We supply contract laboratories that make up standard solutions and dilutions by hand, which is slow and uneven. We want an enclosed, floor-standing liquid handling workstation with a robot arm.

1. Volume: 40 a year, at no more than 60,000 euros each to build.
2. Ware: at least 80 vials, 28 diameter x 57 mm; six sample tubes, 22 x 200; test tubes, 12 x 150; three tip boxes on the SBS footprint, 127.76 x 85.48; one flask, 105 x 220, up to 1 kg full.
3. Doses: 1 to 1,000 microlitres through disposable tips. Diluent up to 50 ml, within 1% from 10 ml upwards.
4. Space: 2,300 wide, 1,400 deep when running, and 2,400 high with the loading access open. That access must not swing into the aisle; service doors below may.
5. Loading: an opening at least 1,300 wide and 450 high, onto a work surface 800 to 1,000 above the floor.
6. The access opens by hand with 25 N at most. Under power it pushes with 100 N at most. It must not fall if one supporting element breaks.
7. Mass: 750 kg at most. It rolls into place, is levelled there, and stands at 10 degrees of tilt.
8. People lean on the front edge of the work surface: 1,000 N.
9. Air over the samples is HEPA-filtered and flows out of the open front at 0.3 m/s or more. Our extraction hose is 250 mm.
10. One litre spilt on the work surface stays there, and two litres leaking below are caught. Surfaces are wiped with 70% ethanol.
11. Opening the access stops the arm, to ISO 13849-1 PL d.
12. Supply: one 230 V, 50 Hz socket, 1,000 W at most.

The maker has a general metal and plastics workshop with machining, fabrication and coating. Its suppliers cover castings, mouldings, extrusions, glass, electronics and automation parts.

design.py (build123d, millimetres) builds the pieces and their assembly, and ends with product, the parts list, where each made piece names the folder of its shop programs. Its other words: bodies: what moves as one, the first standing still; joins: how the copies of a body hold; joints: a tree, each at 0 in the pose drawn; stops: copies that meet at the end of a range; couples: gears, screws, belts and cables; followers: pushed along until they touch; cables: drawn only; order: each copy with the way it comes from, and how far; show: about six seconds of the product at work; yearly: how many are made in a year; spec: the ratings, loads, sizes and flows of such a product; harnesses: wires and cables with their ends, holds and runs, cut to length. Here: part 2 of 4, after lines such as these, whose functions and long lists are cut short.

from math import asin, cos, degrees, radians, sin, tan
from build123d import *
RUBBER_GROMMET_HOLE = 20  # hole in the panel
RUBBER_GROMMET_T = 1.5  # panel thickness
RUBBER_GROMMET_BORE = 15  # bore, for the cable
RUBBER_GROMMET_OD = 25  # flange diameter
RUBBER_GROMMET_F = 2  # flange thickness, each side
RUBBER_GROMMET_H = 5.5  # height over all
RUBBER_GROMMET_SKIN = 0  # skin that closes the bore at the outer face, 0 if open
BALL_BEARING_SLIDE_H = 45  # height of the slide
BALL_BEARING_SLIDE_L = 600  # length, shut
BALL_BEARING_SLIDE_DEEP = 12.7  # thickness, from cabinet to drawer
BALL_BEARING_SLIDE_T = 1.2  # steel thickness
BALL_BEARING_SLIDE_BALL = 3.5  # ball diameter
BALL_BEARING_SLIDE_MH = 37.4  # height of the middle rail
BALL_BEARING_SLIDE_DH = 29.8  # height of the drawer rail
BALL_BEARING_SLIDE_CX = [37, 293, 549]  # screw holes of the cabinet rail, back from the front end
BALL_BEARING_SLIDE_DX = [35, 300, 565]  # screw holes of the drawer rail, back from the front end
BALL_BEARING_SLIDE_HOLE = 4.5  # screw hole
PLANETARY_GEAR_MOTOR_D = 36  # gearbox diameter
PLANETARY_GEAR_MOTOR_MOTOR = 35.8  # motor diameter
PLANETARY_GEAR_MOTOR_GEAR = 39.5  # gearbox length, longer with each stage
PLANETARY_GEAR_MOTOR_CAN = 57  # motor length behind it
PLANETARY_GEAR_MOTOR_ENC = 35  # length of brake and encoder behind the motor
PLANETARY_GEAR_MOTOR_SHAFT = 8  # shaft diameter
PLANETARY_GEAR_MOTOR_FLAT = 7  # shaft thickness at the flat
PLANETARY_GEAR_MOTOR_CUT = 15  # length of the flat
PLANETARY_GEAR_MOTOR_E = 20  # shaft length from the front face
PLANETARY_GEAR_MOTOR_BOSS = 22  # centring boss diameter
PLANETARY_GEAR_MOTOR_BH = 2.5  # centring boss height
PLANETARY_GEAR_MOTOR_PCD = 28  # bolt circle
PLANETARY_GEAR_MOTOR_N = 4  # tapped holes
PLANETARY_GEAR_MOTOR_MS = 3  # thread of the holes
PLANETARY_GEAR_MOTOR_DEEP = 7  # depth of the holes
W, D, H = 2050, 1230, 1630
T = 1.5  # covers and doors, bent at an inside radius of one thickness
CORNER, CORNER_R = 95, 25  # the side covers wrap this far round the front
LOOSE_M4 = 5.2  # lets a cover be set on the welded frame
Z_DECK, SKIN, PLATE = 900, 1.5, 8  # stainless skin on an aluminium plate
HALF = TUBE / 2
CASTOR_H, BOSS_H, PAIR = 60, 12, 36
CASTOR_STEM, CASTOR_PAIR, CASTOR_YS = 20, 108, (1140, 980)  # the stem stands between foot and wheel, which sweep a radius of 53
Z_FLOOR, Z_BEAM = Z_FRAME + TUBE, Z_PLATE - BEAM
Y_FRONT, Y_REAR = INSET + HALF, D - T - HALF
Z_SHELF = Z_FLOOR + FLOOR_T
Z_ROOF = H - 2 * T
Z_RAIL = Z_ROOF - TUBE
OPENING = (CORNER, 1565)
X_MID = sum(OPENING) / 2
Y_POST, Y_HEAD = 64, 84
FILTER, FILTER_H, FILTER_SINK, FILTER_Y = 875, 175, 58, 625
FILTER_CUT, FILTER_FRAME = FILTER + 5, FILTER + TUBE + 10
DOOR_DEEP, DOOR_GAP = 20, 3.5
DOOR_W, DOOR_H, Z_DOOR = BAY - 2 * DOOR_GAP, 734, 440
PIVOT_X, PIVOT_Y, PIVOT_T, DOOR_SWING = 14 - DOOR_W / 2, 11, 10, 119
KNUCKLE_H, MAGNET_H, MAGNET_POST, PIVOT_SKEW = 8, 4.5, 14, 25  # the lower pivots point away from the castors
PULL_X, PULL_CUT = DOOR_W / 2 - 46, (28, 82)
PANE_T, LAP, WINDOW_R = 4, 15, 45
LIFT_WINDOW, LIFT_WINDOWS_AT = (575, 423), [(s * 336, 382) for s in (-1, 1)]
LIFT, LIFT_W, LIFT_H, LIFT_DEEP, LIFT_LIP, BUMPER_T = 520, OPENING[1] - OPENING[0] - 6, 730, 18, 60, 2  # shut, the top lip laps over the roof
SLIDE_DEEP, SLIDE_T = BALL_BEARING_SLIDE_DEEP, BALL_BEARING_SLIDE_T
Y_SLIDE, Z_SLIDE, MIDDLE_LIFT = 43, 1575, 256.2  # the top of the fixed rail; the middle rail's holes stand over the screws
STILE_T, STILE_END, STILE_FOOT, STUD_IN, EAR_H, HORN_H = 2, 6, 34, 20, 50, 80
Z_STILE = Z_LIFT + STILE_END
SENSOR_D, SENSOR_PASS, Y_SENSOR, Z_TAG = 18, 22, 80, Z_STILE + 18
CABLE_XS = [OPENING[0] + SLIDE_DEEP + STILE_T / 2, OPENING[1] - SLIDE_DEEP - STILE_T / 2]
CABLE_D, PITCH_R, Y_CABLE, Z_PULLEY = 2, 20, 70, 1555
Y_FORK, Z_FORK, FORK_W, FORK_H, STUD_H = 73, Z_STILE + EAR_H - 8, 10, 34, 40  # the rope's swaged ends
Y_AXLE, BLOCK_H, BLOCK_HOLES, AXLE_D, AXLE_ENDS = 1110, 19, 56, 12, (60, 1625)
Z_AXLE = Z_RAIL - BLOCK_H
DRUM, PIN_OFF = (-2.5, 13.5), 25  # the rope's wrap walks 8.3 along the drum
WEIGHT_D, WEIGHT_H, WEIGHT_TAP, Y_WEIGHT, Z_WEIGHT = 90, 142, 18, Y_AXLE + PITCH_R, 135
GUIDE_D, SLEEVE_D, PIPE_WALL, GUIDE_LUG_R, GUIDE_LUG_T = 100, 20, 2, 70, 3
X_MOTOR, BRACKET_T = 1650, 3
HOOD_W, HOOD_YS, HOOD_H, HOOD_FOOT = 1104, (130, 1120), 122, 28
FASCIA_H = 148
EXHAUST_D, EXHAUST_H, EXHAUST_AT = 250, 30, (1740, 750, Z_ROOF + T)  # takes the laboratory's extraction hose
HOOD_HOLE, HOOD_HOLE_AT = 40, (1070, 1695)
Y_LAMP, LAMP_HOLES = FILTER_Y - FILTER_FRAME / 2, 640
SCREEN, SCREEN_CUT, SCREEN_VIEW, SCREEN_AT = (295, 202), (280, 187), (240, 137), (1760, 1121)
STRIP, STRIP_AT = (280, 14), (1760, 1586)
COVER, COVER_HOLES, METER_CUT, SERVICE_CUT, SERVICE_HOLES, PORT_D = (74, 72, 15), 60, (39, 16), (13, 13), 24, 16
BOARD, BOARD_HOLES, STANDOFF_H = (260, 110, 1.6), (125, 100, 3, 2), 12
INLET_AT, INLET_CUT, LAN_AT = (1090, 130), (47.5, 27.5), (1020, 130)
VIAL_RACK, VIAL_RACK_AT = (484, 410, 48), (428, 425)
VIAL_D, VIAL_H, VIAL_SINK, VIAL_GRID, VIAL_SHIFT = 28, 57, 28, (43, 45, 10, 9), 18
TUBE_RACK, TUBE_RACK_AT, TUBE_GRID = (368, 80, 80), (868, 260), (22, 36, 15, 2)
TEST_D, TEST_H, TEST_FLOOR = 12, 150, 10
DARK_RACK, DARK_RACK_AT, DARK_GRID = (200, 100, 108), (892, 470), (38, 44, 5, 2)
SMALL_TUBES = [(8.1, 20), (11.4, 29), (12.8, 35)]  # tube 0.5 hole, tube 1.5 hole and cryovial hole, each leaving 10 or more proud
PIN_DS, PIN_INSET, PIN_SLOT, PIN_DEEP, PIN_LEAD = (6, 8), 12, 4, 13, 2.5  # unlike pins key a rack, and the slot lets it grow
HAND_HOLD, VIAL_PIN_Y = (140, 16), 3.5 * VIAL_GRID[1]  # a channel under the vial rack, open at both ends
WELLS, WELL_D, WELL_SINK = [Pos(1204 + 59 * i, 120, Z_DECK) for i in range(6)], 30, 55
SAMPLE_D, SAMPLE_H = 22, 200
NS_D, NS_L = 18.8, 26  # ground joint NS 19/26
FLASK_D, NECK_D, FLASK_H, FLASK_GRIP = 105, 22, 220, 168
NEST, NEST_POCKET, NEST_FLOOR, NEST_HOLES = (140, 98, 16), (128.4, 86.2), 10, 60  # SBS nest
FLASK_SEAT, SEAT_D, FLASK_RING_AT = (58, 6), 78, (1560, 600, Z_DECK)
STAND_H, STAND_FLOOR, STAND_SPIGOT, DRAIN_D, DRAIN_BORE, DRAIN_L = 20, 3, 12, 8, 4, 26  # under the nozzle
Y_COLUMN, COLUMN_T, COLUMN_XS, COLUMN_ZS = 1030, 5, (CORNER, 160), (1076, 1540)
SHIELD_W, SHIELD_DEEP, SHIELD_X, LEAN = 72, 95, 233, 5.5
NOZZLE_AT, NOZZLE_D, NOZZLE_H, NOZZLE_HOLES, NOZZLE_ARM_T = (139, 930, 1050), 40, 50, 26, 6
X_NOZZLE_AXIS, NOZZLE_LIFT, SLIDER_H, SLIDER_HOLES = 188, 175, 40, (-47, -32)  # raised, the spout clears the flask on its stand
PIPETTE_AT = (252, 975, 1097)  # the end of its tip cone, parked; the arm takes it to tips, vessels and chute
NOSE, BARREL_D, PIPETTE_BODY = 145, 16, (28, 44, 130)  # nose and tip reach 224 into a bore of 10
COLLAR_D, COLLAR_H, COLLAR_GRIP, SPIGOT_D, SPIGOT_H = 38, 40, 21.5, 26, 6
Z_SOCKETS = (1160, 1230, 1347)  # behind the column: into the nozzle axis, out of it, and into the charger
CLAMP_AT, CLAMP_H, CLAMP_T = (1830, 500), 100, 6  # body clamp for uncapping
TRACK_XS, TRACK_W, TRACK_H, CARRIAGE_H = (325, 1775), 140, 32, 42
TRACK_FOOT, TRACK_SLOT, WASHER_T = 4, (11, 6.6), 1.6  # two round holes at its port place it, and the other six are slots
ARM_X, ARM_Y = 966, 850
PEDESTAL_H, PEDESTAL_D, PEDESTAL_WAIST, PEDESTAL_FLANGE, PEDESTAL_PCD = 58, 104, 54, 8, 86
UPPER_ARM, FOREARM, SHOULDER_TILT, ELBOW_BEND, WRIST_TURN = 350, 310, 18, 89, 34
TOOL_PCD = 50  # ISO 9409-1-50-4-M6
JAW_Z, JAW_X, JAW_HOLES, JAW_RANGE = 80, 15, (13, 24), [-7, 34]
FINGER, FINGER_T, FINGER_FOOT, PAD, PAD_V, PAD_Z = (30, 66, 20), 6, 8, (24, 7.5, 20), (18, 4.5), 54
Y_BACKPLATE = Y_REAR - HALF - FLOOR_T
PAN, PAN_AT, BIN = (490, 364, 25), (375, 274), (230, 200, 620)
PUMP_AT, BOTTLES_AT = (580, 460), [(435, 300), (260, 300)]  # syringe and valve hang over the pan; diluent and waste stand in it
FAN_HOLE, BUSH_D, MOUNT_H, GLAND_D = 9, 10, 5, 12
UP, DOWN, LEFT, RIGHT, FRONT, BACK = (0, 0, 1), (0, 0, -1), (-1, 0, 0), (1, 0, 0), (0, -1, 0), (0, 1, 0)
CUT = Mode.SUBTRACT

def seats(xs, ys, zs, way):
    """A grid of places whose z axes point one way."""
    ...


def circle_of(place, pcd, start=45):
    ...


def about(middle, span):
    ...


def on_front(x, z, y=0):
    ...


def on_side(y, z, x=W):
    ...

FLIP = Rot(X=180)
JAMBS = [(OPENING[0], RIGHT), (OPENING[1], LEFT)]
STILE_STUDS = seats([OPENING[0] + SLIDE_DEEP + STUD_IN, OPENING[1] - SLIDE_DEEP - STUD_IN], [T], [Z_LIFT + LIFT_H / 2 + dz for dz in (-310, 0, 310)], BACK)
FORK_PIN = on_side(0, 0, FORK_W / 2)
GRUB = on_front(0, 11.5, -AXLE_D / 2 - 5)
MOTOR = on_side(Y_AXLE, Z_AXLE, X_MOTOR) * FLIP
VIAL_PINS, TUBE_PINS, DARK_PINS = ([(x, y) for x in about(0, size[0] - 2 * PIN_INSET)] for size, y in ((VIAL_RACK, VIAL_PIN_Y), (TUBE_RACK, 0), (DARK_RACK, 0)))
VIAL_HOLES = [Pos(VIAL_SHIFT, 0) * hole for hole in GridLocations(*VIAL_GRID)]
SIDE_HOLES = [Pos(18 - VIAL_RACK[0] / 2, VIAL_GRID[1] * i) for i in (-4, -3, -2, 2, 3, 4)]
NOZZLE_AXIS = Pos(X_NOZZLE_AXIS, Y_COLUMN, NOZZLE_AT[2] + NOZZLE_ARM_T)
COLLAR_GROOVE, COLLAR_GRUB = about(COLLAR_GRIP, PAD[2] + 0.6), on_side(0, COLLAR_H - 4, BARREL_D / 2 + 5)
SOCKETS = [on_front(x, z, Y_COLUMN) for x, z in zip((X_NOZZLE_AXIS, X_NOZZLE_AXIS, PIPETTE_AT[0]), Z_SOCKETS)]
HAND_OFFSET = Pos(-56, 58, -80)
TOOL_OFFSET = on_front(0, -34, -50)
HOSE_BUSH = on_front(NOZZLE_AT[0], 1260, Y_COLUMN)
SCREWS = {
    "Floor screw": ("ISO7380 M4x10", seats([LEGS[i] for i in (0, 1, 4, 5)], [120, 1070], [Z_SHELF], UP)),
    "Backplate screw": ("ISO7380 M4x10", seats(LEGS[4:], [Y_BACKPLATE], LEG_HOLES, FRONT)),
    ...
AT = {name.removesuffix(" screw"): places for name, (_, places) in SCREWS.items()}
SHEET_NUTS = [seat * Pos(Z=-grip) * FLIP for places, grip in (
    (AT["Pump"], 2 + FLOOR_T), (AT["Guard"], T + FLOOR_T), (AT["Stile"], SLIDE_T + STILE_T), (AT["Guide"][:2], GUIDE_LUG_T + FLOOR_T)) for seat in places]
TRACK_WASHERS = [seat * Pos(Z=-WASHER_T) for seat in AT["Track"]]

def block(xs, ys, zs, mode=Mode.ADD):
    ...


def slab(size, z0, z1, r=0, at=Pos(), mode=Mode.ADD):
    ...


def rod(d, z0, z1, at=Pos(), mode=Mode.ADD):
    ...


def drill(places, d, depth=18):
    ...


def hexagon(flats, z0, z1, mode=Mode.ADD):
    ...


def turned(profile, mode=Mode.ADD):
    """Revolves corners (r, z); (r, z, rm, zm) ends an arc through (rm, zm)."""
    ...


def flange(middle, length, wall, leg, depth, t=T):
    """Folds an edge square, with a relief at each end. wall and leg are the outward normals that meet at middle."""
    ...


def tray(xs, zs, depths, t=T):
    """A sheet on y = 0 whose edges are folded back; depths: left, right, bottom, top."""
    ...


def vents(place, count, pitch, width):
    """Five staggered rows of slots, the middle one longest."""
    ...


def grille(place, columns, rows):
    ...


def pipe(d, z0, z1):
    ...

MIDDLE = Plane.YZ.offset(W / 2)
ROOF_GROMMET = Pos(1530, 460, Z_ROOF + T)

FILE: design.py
def make_roof():
    with BuildPart() as roof:
        slab((W - 7, D - 7), Z_ROOF, Z_ROOF + T, CORNER_R - 3.5, Pos(W / 2, D / 2))
        block(OPENING, (0, LIFT_DEEP + 4), (Z_ROOF, H), CUT)
        for x, inward in JAMBS:
            block((x, x + 24 * inward[0]), (0, Y_HEAD - HALF), (Z_ROOF, H), CUT)  # slide and stile pass
        slab((FILTER_CUT, FILTER_CUT), Z_ROOF, H, 5, Pos(W / 2, FILTER_Y), CUT)
        grille(Pos(*EXHAUST_AT), 2, 12)
        drill(AT["Side"] + AT["Panel"] + AT["Fascia"] + AT["Hood"] + AT["Filter"], LOOSE_M4)
        drill([ROOF_GROMMET], FAN_HOLE)
    return roof.part


def make_exhaust_collar():
    return pipe(EXHAUST_D, 0, EXHAUST_H)


def make_fascia():
    y, length = Y_HEAD - HALF, LIFT_W - 30
    with BuildPart() as fascia:
        block(about(X_MID, length), (y, y + T), (H - T, H - T + FASCIA_H))
        flange((X_MID, y, H - T), length, FRONT, DOWN, 32)
        flange((X_MID, y, H - T + FASCIA_H), length, FRONT, UP, 12)
        drill(AT["Fascia"], LOOSE_M4)
    return fascia.part


def hood_outline(inset):
    with BuildSketch() as outline:
        with Locations((sum(HOOD_YS) / 2, H - T)):
            Rectangle(HOOD_YS[1] - HOOD_YS[0] - 2 * inset, HOOD_H - inset, align=(Align.CENTER, Align.MIN))
        fillet(outline.vertices().group_by(Axis.Y)[-1], CORNER_R - inset)
    return outline.sketch


def make_hood():
    with BuildPart() as hood:
        with BuildSketch(MIDDLE):
            add(hood_outline(0))
            add(hood_outline(T), mode=CUT)
        extrude(amount=HOOD_W / 2, both=True)
        flange((W / 2, HOOD_YS[0] + T, H - T), HOOD_W, BACK, DOWN, HOOD_FOOT)
        flange((W / 2, HOOD_YS[1] - T, H - T), HOOD_W, FRONT, DOWN, HOOD_FOOT)
        drill(AT["Hood"], LOOSE_M4)
        grille(Pos(W / 2, FILTER_Y, H - T + HOOD_H), 5, 30)  # over the fan's intake
    return hood.part


def make_hood_end():
    with BuildPart() as end:
        extrude(hood_outline(T), T)
        vents(Pos(535, 1692), 17, 18, 6)
        drill([Pos(*HOOD_HOLE_AT, T)], HOOD_HOLE)
    return end.part


def make_filter_gasket():
    with BuildPart() as gasket:
        slab((FILTER_CUT + 22, FILTER_CUT + 22), 0, 3, 5)
        slab((FILTER_CUT, FILTER_CUT), 0, 3, 5, mode=CUT)
    return gasket.part


# Doors


def make_cabinet_door():
    with BuildPart() as door:
        tray(about(0, DOOR_W), about(0, DOOR_H), [DOOR_DEEP] * 4)
        slab(PULL_CUT, -T, 0, 1, on_front(PULL_X, 0), CUT)
        drill([Pos(PIVOT_X, PIVOT_Y, DOOR_H / 2)], 8.6, DOOR_H)
    return door.part


def make_knuckle():
    with BuildPart() as knuckle:
        rod(2 * (PIVOT_Y - T), -KNUCKLE_H, 0)
        chamfer(knuckle.edges().sort_by(Axis.Z)[-1], T)
        Hole(4)
    return knuckle.part


def make_lift_door():
    with BuildPart() as door:
        tray(about(0, LIFT_W), (0, LIFT_H), [LIFT_DEEP] * 3 + [LIFT_LIP])
        for at in LIFT_WINDOWS_AT:
            slab(LIFT_WINDOW, -T, 0, WINDOW_R, on_front(*at), CUT)
    return door.part


def make_left_stile():
    x, high = OPENING[0] + SLIDE_DEEP, LIFT_H - 2 * STILE_END
    with BuildPart() as stile:
        block((x, x + STILE_T), (T, Y_SLIDE + 13), (Z_STILE, Z_STILE + high))
        block((x, x + STILE_T), (T, 92), (Z_STILE, Z_STILE + EAR_H))  # ear for the rope's fork and the sensor's tag
        block((x, x + STILE_T), (80, 92), (Z_STILE, Z_STILE + HORN_H))  # horn for the buffer
        flange((x, T, Z_STILE + high / 2), high, LEFT, FRONT, STILE_FOOT, STILE_T)
        drill(SHEET_NUTS, 5.4)
        drill(seats([x], [Y_FORK], [Z_FORK], LEFT) + seats([x], [Y_SENSOR], [Z_TAG], LEFT), 5.4)
        with BuildSketch(*[Plane(stud.position, RIGHT, BACK) for stud in STILE_STUDS[:3]]):
            SlotOverall(13, 7)  # the stile is set against its slide before the nuts are tightened
        extrude(amount=STILE_T, mode=CUT)
    return stile.part


def make_right_stile():
    return make_left_stile().mirror(Plane.YZ.offset(X_MID))


def make_door_bumper():
    with BuildPart() as bumper:
        block(about(0, LIFT_W - 10), (5, LIFT_DEEP - 1), (-BUMPER_T, 0))
    return bumper.part


# Door balance
ROOT_R, RIM_R, GROOVE_Z = PITCH_R - CABLE_D / 2, PITCH_R + 3, SLIDE_DEEP + STILE_T / 2


def make_pulley():
    with BuildPart() as pulley:
        rod(2 * RIM_R, 0.2, 19.8)
        rod(2 * RIM_R, *about(GROOVE_Z, 2.5), mode=CUT)
        rod(2 * ROOT_R, *about(GROOVE_Z, 2.5))
        Hole(4.05)
    return pulley.part


def make_sheave():
    with BuildPart() as sheave:
        turned([(0, -6), (RIM_R, -6), (RIM_R, DRUM[0]), (ROOT_R, DRUM[0]), (ROOT_R, DRUM[1]), (RIM_R, DRUM[1]),
                (RIM_R, PIN_OFF - 8), (12, PIN_OFF - 8), (12, PIN_OFF + 8), (0, PIN_OFF + 8)])
        Hole(AXLE_D / 2 + 0.015)
        drill([on_side(0, PIN_OFF, 12)], 4, 24)
    return sheave.part


def make_axle():
    with BuildPart() as axle:
        rod(AXLE_D, *AXLE_ENDS, on_side(0, 0, 0))
        drill(seats([CABLE_XS[0] + PIN_OFF, CABLE_XS[1] - PIN_OFF], [0], [AXLE_D / 2], UP), 4)
    return axle.part


def make_weight():
    with BuildPart() as weight:
        rod(WEIGHT_D, 0, WEIGHT_H)
        drill([Pos(Z=WEIGHT_H)], 6, WEIGHT_TAP)  # M6
    return weight.part


def make_weight_guide():
    return pipe(GUIDE_D, Z_SHELF, Z_BEAM)


def make_guide_lug():
    with BuildPart() as lug:
        block((-12, 12), (-GUIDE_LUG_R - 9, 0), (-GUIDE_LUG_T, 0))
        drill([Pos()], GUIDE_D)
        drill([Pos(Y=-GUIDE_LUG_R)], LOOSE_M4)
    return lug.part


def make_motor_bracket():
    x, y, zs = X_MOTOR - BRACKET_T, Y_REAR - HALF, (Z_AXLE - 24, Z_ROOF - 5)
    with BuildPart() as bracket:
        block((x, X_MOTOR), (Y_AXLE - 24, y), zs)
        flange((x, y, sum(zs) / 2), zs[1] - zs[0], LEFT, BACK, 60, BRACKET_T)
        drill([MOTOR * FLIP], PLANETARY_GEAR_MOTOR_BOSS + 0.4)
        drill(AT["Motor"], 3.4)
        drill(AT["Bracket"], LOOSE_M4)
    return bracket.part


# Stations


def make_column():
    (x0, x1), (z0, z1), right = COLUMN_XS, COLUMN_ZS, SHIELD_X + SHIELD_W / 2 + 2
    with BuildPart() as column:
        with BuildSketch(Plane.XZ.offset(-Y_COLUMN)):
            Polygon((x0, Z_DECK), (x1, Z_DECK), (x1, z0), (right, z0), (right + (z1 - z0) * tan(radians(LEAN)), z1), (x0, z1), align=None)
        extrude(amount=-COLUMN_T)
        flange((x0, Y_COLUMN, (Z_DECK + z1) / 2 + COLUMN_T), z1 - Z_DECK - 2 * COLUMN_T, FRONT, LEFT, 40, COLUMN_T)
        flange(((x0 + x1) / 2 + COLUMN_T, Y_COLUMN, Z_DECK), x1 - x0 - 2 * COLUMN_T, FRONT, DOWN, 40, COLUMN_T)
        drill(AT["Column"], 5.5)
        drill(AT["Axis"] + AT["Charger"] + AT["Sill"], 5)
        drill([HOSE_BUSH], BUSH_D)
        drill(SOCKETS, 20)
    return column.part


def make_pipette_shield():  # open on the right, where the arm takes the pipette
    high = COLUMN_ZS[1] - COLUMN_ZS[0] - 8
    with BuildPart() as shield:
        block(about(0, SHIELD_W), (-SHIELD_DEEP, T - SHIELD_DEEP), (0, high))
        flange((-SHIELD_W / 2, -SHIELD_DEEP, high / 2), high, FRONT, LEFT, SHIELD_DEEP)
        for zs in ((0, 110), (320, high)):  # clear of the nozzle axis and the pipette
            block(about(0, SHIELD_W), (20 - SHIELD_DEEP, 0), zs, CUT)
    return shield.part


def make_pipette_dock():  # the collar lifts out of the hole, and the nose leaves by the slot
    with BuildPart() as dock:
        block((-24, 24), (-24, Y_COLUMN - PIPETTE_AT[1]), (-COLUMN_T, 0))
        block((0, 24), (-6, 6), (-COLUMN_T, 0), CUT)
        Hole(SPIGOT_D / 2 + 0.25)
    return dock.part


def make_pipette_collar():  # the finger pads close in its groove, whose flanges take the push onto a tip
    with BuildPart() as collar:
        rod(SPIGOT_D, 0, SPIGOT_H)
        chamfer(collar.edges().sort_by(Axis.Z)[0], 2)
        rod(COLLAR_D, SPIGOT_H, COLLAR_H)
        rod(COLLAR_D, *COLLAR_GROOVE, mode=CUT)
        rod(NECK_D, *COLLAR_GROOVE)
        Hole(BARREL_D / 2)
        drill([COLLAR_GRUB * Pos(Z=10)], 4)  # M4
    return collar.part


def make_nozzle_arm():
    x, y = X_NOZZLE_AXIS - NOZZLE_AT[0], Y_COLUMN - NOZZLE_AT[1]
    with BuildPart() as arm:
        with BuildSketch():
            Circle(NOZZLE_D / 2)
            Polygon((13, -13), (x + 12, y - 58), (x + 12, y - 25), (x - 12, y - 25), (-13, 13), align=None)
        extrude(amount=NOZZLE_ARM_T)
        Hole(6.5)
        with Locations(*GridLocations(NOZZLE_HOLES, 0, 2, 1), *[Pos(x, y + dy) for dy in SLIDER_HOLES]):
            Hole(2.25)
    return arm.part


def make_nozzle():
    with BuildPart() as nozzle:
        rod(NOZZLE_D, -NOZZLE_H, 0)
        chamfer(nozzle.edges().filter_by(GeomType.CIRCLE), 1)
        ports = [Pos(), Pos(Z=-NOZZLE_H) * FLIP]  # 1/4-28 flat-bottom
        drill(ports, 6.35, 6.5)
        drill(ports, 5.45, 8.2)
        drill([Pos()], 2.5, NOZZLE_H)
        drill(GridLocations(NOZZLE_HOLES, 0, 2, 1), 4, 12)
    return nozzle.part


def make_fill_stand():  # seats the flask or a vial, and drains what the nozzle purges
    with BuildPart() as stand:
        rod(SEAT_D, 0, STAND_H)
        rod(WELL_D, -STAND_SPIGOT, 0)
        rod(DRAIN_D, -DRAIN_L, 0)
        for d, depth in (FLASK_SEAT, (VIAL_D + 1, STAND_H - STAND_FLOOR), (DRAIN_BORE, STAND_H + DRAIN_L)):
            drill([Pos(Z=STAND_H)], d, depth)
    return stand.part


def make_flask_ring():  # seats the flask for the pipette
    with BuildPart() as ring:
        rod(SEAT_D, 0, FLASK_SEAT[1])
        Hole(FLASK_SEAT[0] / 2)
    return ring.part


def make_clamp_bracket():
    x, y = CLAMP_AT
    with BuildPart() as bracket:
        block((x, x + CLAMP_T), about(y, 80), (Z_DECK, Z_DECK + CLAMP_H + 35))
        flange((x, y, Z_DECK), 80, LEFT, DOWN, 60, CLAMP_T)
        drill(AT["Clamp"], 6.6)
        drill(AT["Gripper"], 6)
    return bracket.part


def make_pedestal():
    r, waist, top = PEDESTAL_D / 2, PEDESTAL_WAIST / 2, PEDESTAL_H - PEDESTAL_FLANGE
    with BuildPart() as pedestal:
        turned([(0, 0), (r, 0), (r, PEDESTAL_FLANGE), (waist, PEDESTAL_FLANGE), (waist, top), (r, top), (r, PEDESTAL_H), (0, PEDESTAL_H)])
        drill(circle_of(Pos(Z=PEDESTAL_FLANGE), PEDESTAL_PCD) + circle_of(Pos(Z=PEDESTAL_H), PEDESTAL_PCD, 0), 5.5)
    return pedestal.part


FINGER_OUTLINE = [(0, 0), (FINGER[0], 0), (FINGER[0], FINGER_FOOT), (FINGER_T, FINGER_FOOT), (FINGER_T, FINGER[1]), (0, FINGER[1])]


def make_finger():
    with BuildPart() as finger:
        with BuildSketch() as outline:
            Polygon(*FINGER_OUTLINE, align=None)
            fillet(outline.vertices().sort_by_distance((FINGER_T, FINGER_FOOT))[0], 3.2)
        extrude(amount=FINGER[2] / 2, both=True)
        drill(seats(JAW_HOLES, [0], [0], FRONT), 4.5)
    return finger.part


def make_finger_pad():
    half, thick = PAD[0] / 2, PAD[1]
    with BuildPart() as pad:
        with BuildSketch():
            Polygon((0, -half), (0, half), (-thick, half), (-thick, PAD_V[0] / 2), (PAD_V[1] - thick, 0), (-thick, -PAD_V[0] / 2), (-thick, -half), align=None)
        extrude(amount=PAD[2] / 2, both=True)
    return pad.part


# Racks and nests


def rack(size, r, pins, pockets):
    """A block that stands on two pins; pockets are (places, diameter, depth). All have a lead-in."""
    with BuildPart() as body:
        slab(size, 0, size[2], r)
        for places, d, depth in pockets:
            with Locations(*[Pos(Z=size[2]) * place for place in places]):
                CounterSinkHole(d / 2, d / 2 + 0.8, depth, 90)
        with BuildSketch():
            with Locations(pins[0]):
                Circle(PIN_DS[0] / 2 + 0.15)
            with Locations(pins[1]):
                SlotCenterToCenter(PIN_SLOT, PIN_DS[1] + 0.3)
        extrude(amount=PIN_DEEP, mode=CUT)
        chamfer(body.faces().sort_by(Axis.Z)[0].inner_wires().edges(), PIN_LEAD)
    return body.part


VIAL_POCKETS = [(VIAL_HOLES, VIAL_D + 1, VIAL_SINK), (SIDE_HOLES, TEST_D + 0.8, VIAL_RACK[2] - TEST_FLOOR)]
FRONT_ROW, REAR_ROW = (list(GridLocations(*TUBE_GRID))[i::2] for i in (0, 1))
TUBE_POCKETS = [(FRONT_ROW, TEST_D + 0.8, TUBE_RACK[2] - TEST_FLOOR), *[(REAR_ROW[5 * i:5 * i + 5], *hole) for i, hole in enumerate(SMALL_TUBES)]]
DARK_POCKETS = [(list(GridLocations(*DARK_GRID)), 30.5, 88)]  # tube 50 hole


def make_vial_rack():
    with BuildPart() as body:
        add(rack(VIAL_RACK, 12, VIAL_PINS, VIAL_POCKETS))
        slab((VIAL_RACK[0], HAND_HOLD[0]), 0, HAND_HOLD[1], mode=CUT)
    return body.part


def make_tube_rack():
    return rack(TUBE_RACK, 3, TUBE_PINS, TUBE_POCKETS)


def make_dark_rack():
    return rack(DARK_RACK, 3, DARK_PINS, DARK_POCKETS)


def make_tip_nest():
    with BuildPart() as nest:
        slab(NEST, 0, NEST[2], 4)
        slab(NEST_POCKET, NEST_FLOOR, NEST[2], 2, mode=CUT)
        chamfer(nest.faces().sort_by(Axis.Z)[-1].inner_wires()[0].edges(), 1)
        with Locations((0, 0, NEST_FLOOR)), GridLocations(0, NEST_HOLES, 1, 2):
            CounterSinkHole(2.75, 5.6, NEST_FLOOR, 90)
    return nest.part


def make_tube_well():  # sunk and sealed in the deck
    with BuildPart() as well:
        rod(WELL_D + 5, 0, 2)
        rod(WELL_D, -WELL_SINK - 4, 0)
        drill([Pos(Z=2)], SAMPLE_D + 1, WELL_SINK + 2)
        chamfer(well.faces().sort_by(Axis.Z)[-1].inner_wires()[0].edges(), 0.8)
    return well.part


# Glassware: the outside and the room of each vessel, from the bottom to the mouth


def arc(centre, r, start, end):
    """The end and the middle of an arc about centre (r, z), angles from straight down."""
    return tuple(v for a in (end, (start + end) / 2) for v in (centre[0] + r * sin(radians(a)), centre[1] - r * cos(radians(a))))


def socket(top):
    return [(NS_D / 2 - NS_L / 20, top - NS_L), (NS_D / 2, top)]


BULB = (0, 50)
VIAL = ([(0, 0), (11, 0), arc((11, 3), 3, 0, 90), (VIAL_D / 2, 42), (10.5, 47), (10.5, 53), (12, 54), (12, VIAL_H)],
        [(0, 1.3), (11, 1.3), arc((11, 3), 1.7, 0, 90), (12.7, 41.6), (9.2, 46.6), (9.2, VIAL_H)])
TEST_TUBE = ([(0, 0), arc((0, 6), TEST_D / 2, 0, 90), (TEST_D / 2, TEST_H)], [(0, 1), arc((0, 6), 5, 0, 90), (5, TEST_H)])
SAMPLE_TUBE = ([(0, 0), (7, 0), arc((7, 4), 4, 0, 90), (SAMPLE_D / 2, 152), (14, 156), (14, 160), (SAMPLE_D / 2, 164), (SAMPLE_D / 2, 174), (13, 194), (15, 196), (15, SAMPLE_H)],
               [(0, 2), (7, 2), arc((7, 4), 2, 0, 90), (9, 152.6), (12, 156.6), (12, 159.4), (9, 163.4), *socket(SAMPLE_H)])
FLASK_GLASS = ([(0, 0), (16, 0), arc(BULB, FLASK_D / 2, 18, 132), (NECK_D / 2, 140, 19, 110), (NECK_D / 2, FLASK_H - 30), (12, FLASK_H - 5), (13.5, FLASK_H - 3), (13.5, FLASK_H)],
               [(0, 2), (15.7, 2), arc(BULB, FLASK_D / 2 - 2, 18, 132), (9, 140, 17.3, 109), (9, FLASK_H - 34), *socket(FLASK_H)])
BOTTLE_GLASS = ([(0, 0), (42.5, 0), arc((42.5, 8), 8, 0, 90), (50.5, 150), (22.5, 198, 43, 178), (22.5, 225)],  # 1000 ml, GL45 neck
                [(0, 3), (42.5, 3), arc((42.5, 8), 5, 0, 90), (47.5, 150), (19, 196.5, 40.3, 176.5), (15, 204), (15, 225)])
STOPPER = [(0, -NS_L), *socket(0), (NS_D / 2, 4), (12, 8), (12, 14), (18, 19), (18, 28), (0, 28)]


def vessel(outside, room):
    with BuildPart() as glass:
        turned(outside + [(0, outside[-1][1])])
        turned(room + [(0, room[-1][1])], CUT)
    return glass.part


def make_vial():
    return vessel(*VIAL)


def make_test_tube():
    return vessel(*TEST_TUBE)


def make_sample_tube():
    return vessel(*SAMPLE_TUBE)


def make_flask():
    return vessel(*FLASK_GLASS)


def make_bottle():
    return vessel(*BOTTLE_GLASS)


def make_stopper():
    with BuildPart() as stopper:
        turned(STOPPER)
    return stopper.part


def make_io_board():
    with BuildPart() as board:
        slab(BOARD, 0, BOARD[2])
        with GridLocations(*BOARD_HOLES):
            Hole(1.6)
    return board.part


# Bought: fasteners and fittings


def make_bolt(d, length):
    with BuildPart() as bolt:
        rod(d, -length, 0)
        hexagon(1.6 * d, 0, 0.7 * d)
    return bolt.part


def make_screw(name):
    standard, size = name.split()
    d, length = map(float, size[1:].split("x"))
    if standard == "ISO4017":
        return make_bolt(d, length)
    head, key = {"ISO7380": ([(d / 2, 0), (0.95 * d, 0), (0.95 * d, 0.1 * d), (0.75 * d, 0.35 * d), (0.4 * d, 0.55 * d)], 0.6 * d),
                 "ISO7045": ([(d / 2, 0), (0.93 * d, 0), (0.93 * d, 0.4 * d), (0.53 * d, 0.8 * d)], 0.5 * d),
                 "wafer": ([(d / 2, 0), (d, 0), (d, 0.35 * d)], 0.5 * d),
                 "ISO4762": ([(d / 2, 0), (0.75 * d + 0.5, 0), (0.75 * d + 0.5, d)], 0.8 * d),
                 "ISO10642": ([(d / 2, -0.62 * d), (1.12 * d, 0)], 0.6 * d)}[standard]
    top = head[-1][1]
    with BuildPart() as screw:
        turned([(0, -length), (d / 2, -length), *head, (0, top)])
        hexagon(key, top - 0.4 * d, top, CUT)
    return screw.part


def make_shoulder_screw(d, length, thread, thread_l):
    with BuildPart() as screw:
        rod(thread, -thread_l, 0)
        rod(d - 0.04, 0, length)
        rod(1.5 * d + 1, length, length + d / 2 + 1.5)
        hexagon(d / 2, length + 2, length + d, CUT)
    return screw.part


def make_nut(d, flats, high):
    with BuildPart() as nut:
        hexagon(flats, 0, high)
        Hole(d / 2)
    return nut.part


def make_stepped(*steps, bore=0):
    """A round bought part from its steps (diameter, from, to)."""
    with BuildPart() as part:
        for step in steps:
            rod(*step)
        if bore:
            Hole(bore / 2)
    return part.part


def make_standoff():
    with BuildPart() as stud:
        add(make_stepped((8, -STANDOFF_H, 1 - STANDOFF_H), (6, -STANDOFF_H, 0)))
        Hole(1.5, 8)
    return stud.part


def make_grommet(hole, bore, lip, barb, panel=T):
    return make_stepped((lip, 0, 1.5), (hole, -panel, 0), (barb, -panel - 1.5, -panel), bore=bore)


def make_snap_in(face, proud, cut, deep, r=2):
    """A panel unit: its bezel, its body and the barbs behind the sheet."""
    with BuildPart() as unit:
        slab(face, 0, proud, r)
        slab((cut[0] - 0.2, cut[1] - 0.2), -deep, 0, 1)
        slab((cut[0] + 1.4, cut[1] / 2), -T - 1.5, -T)
    return unit.part


def make_tie_mount():
    with BuildPart() as mount:
        slab((19, 19), 0, 1.2, 1)
        slab((9, 6), 0, MOUNT_H)
        slab((5, 6), 1.2, MOUNT_H - 1.2, mode=CUT)
    return mount.part


def make_pull():
    with BuildPart() as pull:
        add(make_snap_in((38, 94), 6, PULL_CUT, 16))
        chamfer(pull.faces().sort_by(Axis.Z)[-1].edges(), 1.5)
        slab((22, 70), -14, 6, 3, mode=CUT)
    return pull.part


def make_castor_body():
    with BuildPart() as body:
        turned([(0, 6), (30, 6), (33, 10), (33, 50), (29, 55), (0, 55)])
        rod(32, 55, CASTOR_H, Pos(X=CASTOR_STEM))
        rod(12, CASTOR_H, CASTOR_H + 15, Pos(X=CASTOR_STEM))
        with BuildSketch(Plane.XZ) as fork:
            Polygon((10, 10), (58, 12), (58, 30), (38, 55), (10, 55), align=None)
            fillet(fork.vertices().group_by(Axis.X)[-1], 8)
        extrude(amount=17, both=True)
        rod(53, -12.5, 12.5, on_front(44, 25), CUT)
        rod(8, -17, 17, on_front(44, 25))
        block((-40, 5), (-40, 40), (26, 46), CUT)  # the thumbwheel's window
        rod(44, 26, 46, Pos(X=-8), CUT)
        rod(12, 6, 26, Pos(X=-8), CUT)
    return body.part


def make_castor_wheel():
    with BuildPart() as wheel:
        rod(50, -12, 12)
        chamfer(wheel.edges().filter_by(GeomType.CIRCLE), 2)
        Hole(4)
    return wheel.part


def make_pillow_block():
    with BuildPart() as housing:
        rod(36, -7, 7)
        block((-35.5, 35.5), (BLOCK_H - 6, BLOCK_H), (-8, 8))
        Hole(9.05)
        drill(seats(about(0, BLOCK_HOLES), [BLOCK_H], [0], BACK), 7)
    return housing.part


def make_bearing_ring():
    with BuildPart() as ring:
        add(make_stepped((18, -8, 8), (20, 7.1, 16), (20, -9, -7.1), bore=AXLE_D))
        drill([GRUB], 4, 6)
    return ring.part


def make_grub_screw():
    with BuildPart() as grub:
        rod(4, -5, 0)
        hexagon(2, -2, 0, CUT)
    return grub.part


def make_coupling():
    with BuildPart() as coupling:
        rod(25, -15, 15)
        rod(AXLE_D, -15, 0, mode=CUT)
        rod(8, 0, 15, mode=CUT)
    return coupling.part


def make_rope_fork():
    with BuildPart() as fork:
        slab((FORK_W, 10), -6, 14)
        rod(5.5, 14, FORK_H)
        slab((STILE_T + 0.4, 10), -6, 10, mode=CUT)
        drill([FORK_PIN], 5)
        drill([FORK_PIN], 5.2, FORK_W / 2)
    return fork.part


def make_flange_nut():
    with BuildPart() as nut:
        rod(11.8, 0, 1)
        hexagon(8, 0, 5)
        Hole(2.5)
    return nut.part


def make_dowel(d):
    with BuildPart() as pin:
        rod(d, 0, 20)
        chamfer(pin.edges().filter_by(GeomType.CIRCLE), d / 10)
    return pin.part


def make_gland(bore):
    """Drawn closed on its cable or hose."""
    with BuildPart() as gland:
        rod(GLAND_D, -7, 21)
        hexagon(15, 0, 5)
        hexagon(15, 8, 17)
        Hole(bore / 2)
    return gland.part


def make_port_seal():
    with BuildPart() as ring:
        Torus(31, 1)
    return ring.part


# Bought: deck grommet, door slide and door motor


def make_rubber_grommet_grommet():
    with BuildPart() as grommet:
        with Locations((0, 0, RUBBER_GROMMET_F / 2), (0, 0, -RUBBER_GROMMET_T - RUBBER_GROMMET_F / 2)):
            Cylinder(RUBBER_GROMMET_OD / 2, RUBBER_GROMMET_F)
        fillet(grommet.edges(), 0.4 * RUBBER_GROMMET_F)
        with Locations((0, 0, -RUBBER_GROMMET_T / 2)):
            Cylinder(RUBBER_GROMMET_HOLE / 2, RUBBER_GROMMET_T)  # the groove that the panel sits in
        with Locations((0, 0, RUBBER_GROMMET_F - RUBBER_GROMMET_SKIN)):
            Cylinder(RUBBER_GROMMET_BORE / 2, RUBBER_GROMMET_H - RUBBER_GROMMET_SKIN, align=(Align.CENTER, Align.CENTER, Align.MAX), mode=Mode.SUBTRACT)
        rims = grommet.edges().filter_by(GeomType.CIRCLE).filter_by(lambda e: abs(e.radius - RUBBER_GROMMET_BORE / 2) < 0.01).sort_by(Axis.Z)
        fillet(rims[:1] if RUBBER_GROMMET_SKIN else rims, 0.2 * RUBBER_GROMMET_F)
    return grommet.part


def ball_bearing_slide_helper(height, web, lip, turned, back, front):
    low = min(web, lip)
    with BuildPart() as rail:
        with BuildSketch(Plane.YZ.offset(back)):
            with Locations((0, low)):
                Rectangle(height, abs(lip - web), align=(Align.CENTER, Align.MIN))
            with Locations((0, low + (BALL_BEARING_SLIDE_T if web < lip else -BALL_BEARING_SLIDE_T))):
                Rectangle(height - 2 * BALL_BEARING_SLIDE_T - 2 * turned, abs(lip - web), align=(Align.CENTER, Align.MIN), mode=Mode.SUBTRACT)
            with Locations((0, (web + lip) / 2)):
                Rectangle(height - 2 * BALL_BEARING_SLIDE_T, abs(lip - web) - 2 * BALL_BEARING_SLIDE_T, mode=Mode.SUBTRACT)  # the edges turn in over the balls
        extrude(amount=front - back)
        fillet(rail.edges().filter_by(Axis.X).group_by(Axis.Z)[0 if web < lip else -1], BALL_BEARING_SLIDE_T)
    return rail.part


def make_ball_bearing_slide_cabinet_rail():
    with BuildPart() as rail:
        add(ball_bearing_slide_helper(BALL_BEARING_SLIDE_H, 0, BALL_BEARING_SLIDE_DEEP - 1.8, 1.5, -BALL_BEARING_SLIDE_L, 0))
        with Locations(*[Location((-BALL_BEARING_SLIDE_L / 2, s * (BALL_BEARING_SLIDE_H + BALL_BEARING_SLIDE_MH - 2 * BALL_BEARING_SLIDE_T) / 4, 7.6), (0, 90, 0)) for s in (-1, 1)]):
            Cylinder(BALL_BEARING_SLIDE_BALL / 2 + 0.05, BALL_BEARING_SLIDE_L + 1, mode=Mode.SUBTRACT)  # the balls' tracks
        with Locations((-BALL_BEARING_SLIDE_L + BALL_BEARING_SLIDE_T / 2, 0, 0)):
            Box(BALL_BEARING_SLIDE_T, BALL_BEARING_SLIDE_H / 3, BALL_BEARING_SLIDE_DEEP - 3, align=(Align.CENTER, Align.CENTER, Align.MIN))  # the stop at the back
        with Locations(*[(-x, 0, BALL_BEARING_SLIDE_T) for x in BALL_BEARING_SLIDE_CX]):
            Hole(BALL_BEARING_SLIDE_HOLE / 2)
        with BuildSketch():
            with Locations(*[(-x - 16, 0) for x in BALL_BEARING_SLIDE_CX[:2]]):
                SlotOverall(10, BALL_BEARING_SLIDE_HOLE, rotation=90)
        extrude(amount=BALL_BEARING_SLIDE_T, mode=Mode.SUBTRACT)  # to set the height
    return rail.part


def make_ball_bearing_slide_middle_rail():
    with BuildPart() as rail:
        add(ball_bearing_slide_helper(BALL_BEARING_SLIDE_MH, 3.4, BALL_BEARING_SLIDE_DEEP - 1.4, 1.5, 3 - BALL_BEARING_SLIDE_L, -1))
        with Locations(*[(-x, 0, 4) for x in BALL_BEARING_SLIDE_CX]):
            Hole(5)  # lets the cabinet's screws through
        with Locations(*[Location((-0.74 * BALL_BEARING_SLIDE_L, s * (BALL_BEARING_SLIDE_H + BALL_BEARING_SLIDE_MH - 2 * BALL_BEARING_SLIDE_T) / 4, 7.6), (0, 90, 0)) for s in (-1, 1)]):
            Cylinder(BALL_BEARING_SLIDE_BALL / 2, 0.44 * BALL_BEARING_SLIDE_L)
        with Locations(*[Location((-0.26 * BALL_BEARING_SLIDE_L, s * (BALL_BEARING_SLIDE_MH + BALL_BEARING_SLIDE_DH - 2 * BALL_BEARING_SLIDE_T) / 4, 7.6), (0, 90, 0)) for s in (-1, 1)]):
            Cylinder(BALL_BEARING_SLIDE_BALL / 2, 0.44 * BALL_BEARING_SLIDE_L)  # the inner rows
        stop = 3 - BALL_BEARING_SLIDE_L + SLIDE_T + LIFT - MIDDLE_LIFT
        block((stop, stop + 4), about(0, 12), (3.4, 9))  # the door rail's lug lifts it here
    return rail.part

def make_ball_bearing_slide_drawer_rail():
    with BuildPart() as rail:
        add(ball_bearing_slide_helper(BALL_BEARING_SLIDE_DH, BALL_BEARING_SLIDE_DEEP, 5.2, 0, 3 - BALL_BEARING_SLIDE_L, 0))
        with Locations(*[Location((-BALL_BEARING_SLIDE_L / 2, s * (BALL_BEARING_SLIDE_MH + BALL_BEARING_SLIDE_DH - 2 * BALL_BEARING_SLIDE_T) / 4, 7.6), (0, 90, 0)) for s in (-1, 1)]):
            Cylinder(BALL_BEARING_SLIDE_BALL / 2 + 0.05, BALL_BEARING_SLIDE_L + 1, mode=Mode.SUBTRACT)
        with Locations(*[(-x, 0, BALL_BEARING_SLIDE_DEEP) for x in BALL_BEARING_SLIDE_DX]):
            Hole(BALL_BEARING_SLIDE_HOLE / 2)
        block((3 - BALL_BEARING_SLIDE_L, 3 - BALL_BEARING_SLIDE_L + SLIDE_T), about(0, 12), (5.2, SLIDE_DEEP))  # lug
    return rail.part


def make_planetary_gear_motor_gearbox():
    with BuildPart() as box:
        with Locations((0, 0, -PLANETARY_GEAR_MOTOR_GEAR / 2)):
            Cylinder(PLANETARY_GEAR_MOTOR_D / 2, PLANETARY_GEAR_MOTOR_GEAR)
        chamfer(box.edges(), 0.4)
        with BuildSketch(Plane.XY.offset(-PLANETARY_GEAR_MOTOR_DEEP - 1), Plane.XY.offset(2 - PLANETARY_GEAR_MOTOR_GEAR)):
            Circle(PLANETARY_GEAR_MOTOR_D / 2)
            Circle(PLANETARY_GEAR_MOTOR_D / 2 - 0.4, mode=Mode.SUBTRACT)
        extrude(amount=0.5, mode=Mode.SUBTRACT)  # joints of front cover, ring gear and motor flange
        with Locations((0, 0, PLANETARY_GEAR_MOTOR_BH / 2)):
            Cylinder(PLANETARY_GEAR_MOTOR_BOSS / 2, PLANETARY_GEAR_MOTOR_BH)
        with PolarLocations(PLANETARY_GEAR_MOTOR_PCD / 2, PLANETARY_GEAR_MOTOR_N, 45):
            Cylinder(PLANETARY_GEAR_MOTOR_MS / 2, 2 * PLANETARY_GEAR_MOTOR_DEEP, mode=Mode.SUBTRACT)
        Cylinder(PLANETARY_GEAR_MOTOR_SHAFT / 2 + 0.1, 2 * PLANETARY_GEAR_MOTOR_DEEP, mode=Mode.SUBTRACT)
    return box.part


def make_planetary_gear_motor_motor():
    end = -PLANETARY_GEAR_MOTOR_GEAR - PLANETARY_GEAR_MOTOR_CAN
    with BuildPart() as motor:
        with Locations((0, 0, end + PLANETARY_GEAR_MOTOR_CAN / 2)):
            Cylinder(PLANETARY_GEAR_MOTOR_MOTOR / 2, PLANETARY_GEAR_MOTOR_CAN)
        fillet(motor.edges().group_by(Axis.Z)[0], PLANETARY_GEAR_MOTOR_MOTOR * 0.03)
        with Locations((0, 0, end + PLANETARY_GEAR_MOTOR_CAN * 0.45)):
            Cylinder(PLANETARY_GEAR_MOTOR_MOTOR / 2 + 0.08, PLANETARY_GEAR_MOTOR_CAN * 0.6)  # flux ring rolled round the can
        with Locations((0, 0, end - PLANETARY_GEAR_MOTOR_ENC / 2)):
            Cylinder(PLANETARY_GEAR_MOTOR_MOTOR * 0.45, PLANETARY_GEAR_MOTOR_ENC)  # brake and encoder under their cap
    return motor.part


def make_planetary_gear_motor_shaft():
    with BuildPart() as shaft:
        with Locations((0, 0, (PLANETARY_GEAR_MOTOR_E - PLANETARY_GEAR_MOTOR_DEEP) / 2)):
            Cylinder(PLANETARY_GEAR_MOTOR_SHAFT / 2, PLANETARY_GEAR_MOTOR_E + PLANETARY_GEAR_MOTOR_DEEP)
        chamfer(shaft.edges().group_by(Axis.Z)[-1], 0.4)
        with Locations((PLANETARY_GEAR_MOTOR_FLAT, 0, PLANETARY_GEAR_MOTOR_E - PLANETARY_GEAR_MOTOR_CUT / 2)):
            Box(PLANETARY_GEAR_MOTOR_SHAFT, PLANETARY_GEAR_MOTOR_SHAFT, PLANETARY_GEAR_MOTOR_CUT, mode=Mode.SUBTRACT)  # the flat
    return shaft.part


# Bought: arm, track and grippers


def make_track():
    with BuildPart() as track:
        block(TRACK_XS, about(ARM_Y, TRACK_W), (Z_DECK, Z_DECK + TRACK_FOOT))
        block(TRACK_XS, about(ARM_Y, 100), (Z_DECK, Z_DECK + TRACK_H))
        for x in (TRACK_XS[0] + 10, TRACK_XS[1] - 10):
            block(about(x, 20), about(ARM_Y, 100), (Z_DECK, Z_DECK + CARRIAGE_H))
        block((TRACK_XS[1], TRACK_XS[1] + 150), about(ARM_Y, 60), (Z_DECK + 2, Z_DECK + 62))  # its servo
        drill(TRACK_WASHERS[-2:], TRACK_SLOT[1])
        with BuildSketch(*TRACK_WASHERS[:-2]):
            SlotOverall(*TRACK_SLOT)
        extrude(amount=-TRACK_FOOT, mode=CUT)
    return track.part


def make_carriage():
    with BuildPart() as carriage:
        slab((160, 130), 14, CARRIAGE_H, 4)
        slab((160, 100.1), 14, TRACK_H + 0.05, mode=CUT)
        drill(circle_of(Pos(Z=CARRIAGE_H), PEDESTAL_PCD), 5)
    return carriage.part


def drum(d, z0, z1, at, r):
    """A joint housing with blended rims."""
    with BuildPart(mode=Mode.PRIVATE) as housing:
        rod(d, z0, z1, at)
        fillet(housing.edges().filter_by(GeomType.CIRCLE), r)
    add(housing.part)


def make_arm_base():
    with BuildPart() as base:
        rod(PEDESTAL_D, 0, 24)
        rod(60, 0, 34)
        drill(circle_of(FLIP, PEDESTAL_PCD, 0), 5, 12)
    return base.part


def make_arm_turret():
    with BuildPart() as turret:
        rod(PEDESTAL_D, 0, 138)
        fillet(turret.edges().sort_by(Axis.Z)[-1], 12)
        rod(88, -62, 0, on_front(0, 76))
        rod(60, -72, 0, on_front(0, 76))
        rod(60.1, 0, 10, mode=CUT)
    return turret.part


def make_upper_arm():
    with BuildPart() as arm:
        for z, d in ((0, 92), (0.3 * UPPER_ARM, 80), (0.7 * UPPER_ARM, 80), (UPPER_ARM, 90)):
            with BuildSketch(Plane((0, 112, z))):
                Circle(d / 2)
        loft()
        drum(110, -170, -62, on_front(0, 0), 3)
        drum(98, -165, -55, on_front(0, UPPER_ARM), 6)
        rod(60.1, -72, -62, on_front(0, 0), CUT)
        rod(50, -56, -45, on_front(0, UPPER_ARM))
    return arm.part


def make_forearm():
    with BuildPart() as arm:
        for z, y, d in ((0, 8, 76), (0.35 * FOREARM, 4, 60), (0.75 * FOREARM, -6, 60), (FOREARM, -9, 46)):
            with BuildSketch(Plane((0, y, z))):
                Circle(d / 2)
        loft()
        drum(98, -55, 42, on_front(0, 0), 8)
        drum(70, 20, 48, on_front(0, 0), 4)
        drum(64, -20, 38, on_front(0, FOREARM), 4)
        drum(46, 20, 42, on_front(0, FOREARM), 3)
        rod(50.1, -55, -45, on_front(0, 0), CUT)
        rod(36, -28, 0, on_front(0, FOREARM))
    return arm.part


def make_arm_wrist():
    with BuildPart() as wrist:
        drum(74, 0, 158, HAND_OFFSET, 5)
        drum(60, -90, -20, on_front(0, 0), 4)
        with Locations(on_side(62, -10, 60)):
            Cone(15, 24, 90)  # the hood of the wrist camera
        rod(38, 95, 105, on_side(62, -10, 0), CUT)
        rod(36.1, -28, -20, on_front(0, 0), CUT)
        rod(36.1, 0, 8, HAND_OFFSET, CUT)
    return wrist.part


def make_arm_hand():
    with BuildPart() as hand:
        drum(64, -92, -10, TOOL_OFFSET, 5)
        rod(56, -30, 0)
        rod(36, -1, 8)
        rod(30.1, -18, -10, TOOL_OFFSET, CUT)
    return hand.part


def make_tool_flange():
    with BuildPart() as disc:
        add(make_stepped((63, -10, 0), (30, -18, -10)))
        drill(circle_of(Pos(), TOOL_PCD), 6, 8)
    return disc.part


def make_gripper_body():
    with BuildPart() as body:
        rod(63, 0, 10)
        slab((110, 62), 10, 50, 6)
        slab((140, 56), 50, JAW_Z - 4, 4)
        slab((140, 20.1), JAW_Z - 14, JAW_Z, mode=CUT)
        slab((140, 23.1), JAW_Z - 14, JAW_Z - 9.9, mode=CUT)
        with Locations(*circle_of(Pos(Z=JAW_Z), TOOL_PCD)):
            CounterBoreHole(3.3, 5.5, JAW_Z - 10, JAW_Z)
    return body.part


def make_gripper_jaw():
    with BuildPart() as jaw:
        block((0, FINGER[0]), (-10, 10), (-14, 0))
        block((0, FINGER[0]), (-11.5, 11.5), (-14, -10))
        drill([Pos(x, 0) for x in JAW_HOLES], 4, 10)
    return jaw.part


# Bought: liquid handling


def make_nozzle_axis():
    with BuildPart() as axis:
        block((-14, 14), (-24, 0), (-8, SLIDER_H + NOZZLE_LIFT + 45))
        block(about(0, 16.1), (-24, -19), (0, SLIDER_H + NOZZLE_LIFT), CUT)
        block(about(0, 20.1), about(-17.5, 5.1), (0, SLIDER_H + NOZZLE_LIFT), CUT)
        drill([NOZZLE_AXIS.inverse() * seat for seat in AT["Axis"]], 4, 14)
    return axis.part


def make_nozzle_slider():
    with BuildPart() as slider:
        block((-12, 12), (-55, -25), (0, SLIDER_H))
        block(about(0, 16), (-25, -19), (0, SLIDER_H))
        block(about(0, 20), about(-17.5, 5), (0, SLIDER_H))
        drill([Pos(Y=y) * FLIP for y in SLIDER_HOLES], 4, 12)
    return slider.part


def make_charger():
    with BuildPart() as charger:
        block(about(PIPETTE_AT[0], PIPETTE_BODY[0]), (PIPETTE_AT[1] + PIPETTE_BODY[1] / 2 + 1.5, Y_COLUMN), about(Z_SOCKETS[2], 110))
        drill(AT["Charger"], 4, 14)
    return charger.part


def make_pipette():
    with BuildPart() as module:
        turned([(0, 0), (3.4, 0), (3.855, 13), (3.855, NOSE), (0, NOSE)])  # tip cone 1000
        rod(BARREL_D - 0.04, NOSE, NOSE + COLLAR_H)
        slab(PIPETTE_BODY, NOSE + COLLAR_H, NOSE + COLLAR_H + PIPETTE_BODY[2], 4)
        drill([FLIP], 2, NOSE)
    return module.part


def make_tip():
    with BuildPart() as tip:
        turned([(0.4, -79), (0.8, -79), (3.85, -4), (3.85, -1), (4.3, -1), (4.3, 9), (3.695, 9), (3.24, -4)])  # tip 1000
    return tip.part


def make_tip_box():
    with BuildPart() as box:
        slab((127.76, 85.48), 0, 7.62, 3)  # SBS plate
        slab((123.5, 81.5), 0, 92, 3)
        with Locations((0, 0, 97)), GridLocations(9, 9, 12, 8):
            Cylinder(4.3, 10)
            Cylinder(3.7, 10, mode=CUT)
    return box.part


def make_pump():
    with BuildPart() as pump:
        block((-50, 50), (0, 140), (0, 2))
        block((-32, 32), (0, 140), (0, 254))
        block((-18, 18), (-40, 0), (200, 236))  # valve
        rod(20, 115, 200, Pos(Y=-22))
        rod(14.6, 115, 195, Pos(Y=-22), CUT)  # 10 ml in 60 of stroke
        block((-5, 5), (0, 12), (30, 102), CUT)
        drill([Pos(*PUMP_AT, Z_SHELF).inverse() * seat for seat in AT["Pump"]], 4.5)
    return pump.part


def make_plunger():
    with BuildPart() as plunger:
        block((-4.9, 4.9), (-30, 11.9), (30, 42))
        rod(6, 42, 125, Pos(Y=-22))
        rod(14.55, 125, 135, Pos(Y=-22))
    return plunger.part


def make_bottle_cap(d, bore, zs):
    """GL45, with a dip tube or a hose nipple."""
    with BuildPart() as cap:
        rod(54, -20.6, 4.4)
        rod(45, -20.6, 0, mode=CUT)
        rod(d, *zs)
        rod(bore, *zs, mode=CUT)
    return cap.part


def make_waste_bin():
    with BuildPart() as tub:
        slab(BIN, 0, BIN[2], 20)
        slab((BIN[0] - 6, BIN[1] - 6), 3, BIN[2], 17, mode=CUT)
    return tub.part


# Bought: electrics


def make_touch_pc():
    with BuildPart() as pc:
        add(make_snap_in(SCREEN, 6, SCREEN_CUT, 40, 8))
        slab([side + 2.4 for side in SCREEN_VIEW], 4, 6, mode=CUT)
    return pc.part


def make_slab(size, z0, z1):
    with BuildPart() as part:
        slab(size, z0, z1)
    return part.part


def make_status_light():
    with BuildPart() as light:
        slab((STRIP[0] - 0.4, STRIP[1] - 0.4), -T, 0.5, 1)
        slab((STRIP[0] + 16, STRIP[1] + 16), -12, -T)
    return light.part


def make_service_socket():
    with BuildPart() as usb:
        slab((12.6, 12.6), -T, 0.5, 1)
        slab((SERVICE_HOLES + 8, 16), -22, -T, 3)
        slab((8.5, 8), -9, 0.5, mode=CUT)  # USB-B
        drill(GridLocations(SERVICE_HOLES, 0, 2, 1), 3, 8)
    return usb.part


def make_round_socket(d, mouth):
    with BuildPart() as port:
        add(make_stepped((d + 4, 0, 3), (d, -22, 0)))
        slab(mouth, -9, 3, mode=CUT)
    return port.part


def make_button_body():
    with BuildPart() as body:
        turned([(0, -25), (PORT_D / 2, -25), (PORT_D / 2, 0), (10, 0), (10, 1), (8, 3), (6.05, 3), (6.05, -4), (0, -4)])
    return body.part


def make_inlet():
    with BuildPart() as inlet:
        add(make_snap_in((51.5, 31), 3, INLET_CUT, 24))
        slab((17, 24), -14, 3, 2, Pos(X=-13), CUT)  # C14
        slab((12, 19), 3, 6, 1, Pos(X=14))
    return inlet.part


def make_backplate_unit(at, size, screws, d):
    with BuildPart() as unit:
        slab(size, 0, size[2], 2, on_front(*at, Y_BACKPLATE))
        drill(screws, d, 12)
    return unit.part


def make_filter_unit():  # hangs through the roof by its flange
    at, top = Pos(W / 2, FILTER_Y, Z_ROOF + T), FILTER_H - FILTER_SINK
    with BuildPart() as unit:
        slab((FILTER, FILTER), -FILTER_SINK, top, at=at)
        slab((FILTER + 36, FILTER + 36), 2, 4, at=at)
        for x in about(0, FILTER + 56):
            slab((26, FILTER), 0, 4, at=at * Pos(X=x))
        slab((450, 450), top - 20, top, at=at, mode=CUT)  # intake
        drill(AT["Filter"], 5.5)
    return unit.part


def make_uv_lamp():
    with BuildPart() as lamp:
        block(about(W / 2, 670), about(Y_LAMP, 36), (Z_RAIL - 2, Z_RAIL))
        block(about(W / 2, 580), about(Y_LAMP, 36), (Z_RAIL - 20, Z_RAIL))
        rod(16, -270, 270, on_side(Y_LAMP, Z_RAIL - 26, W / 2))
        drill(AT["Lamp"], 5.5)
    return lamp.part


def copies(piece, places):
    return [place * piece for place in places]


def screws(name):
    return copies(make_screw(SCREWS[name][0]), SCREWS[name][1])


def shifted(piece, xs):
    return [Pos(X=x - xs[0]) * piece for x in xs]
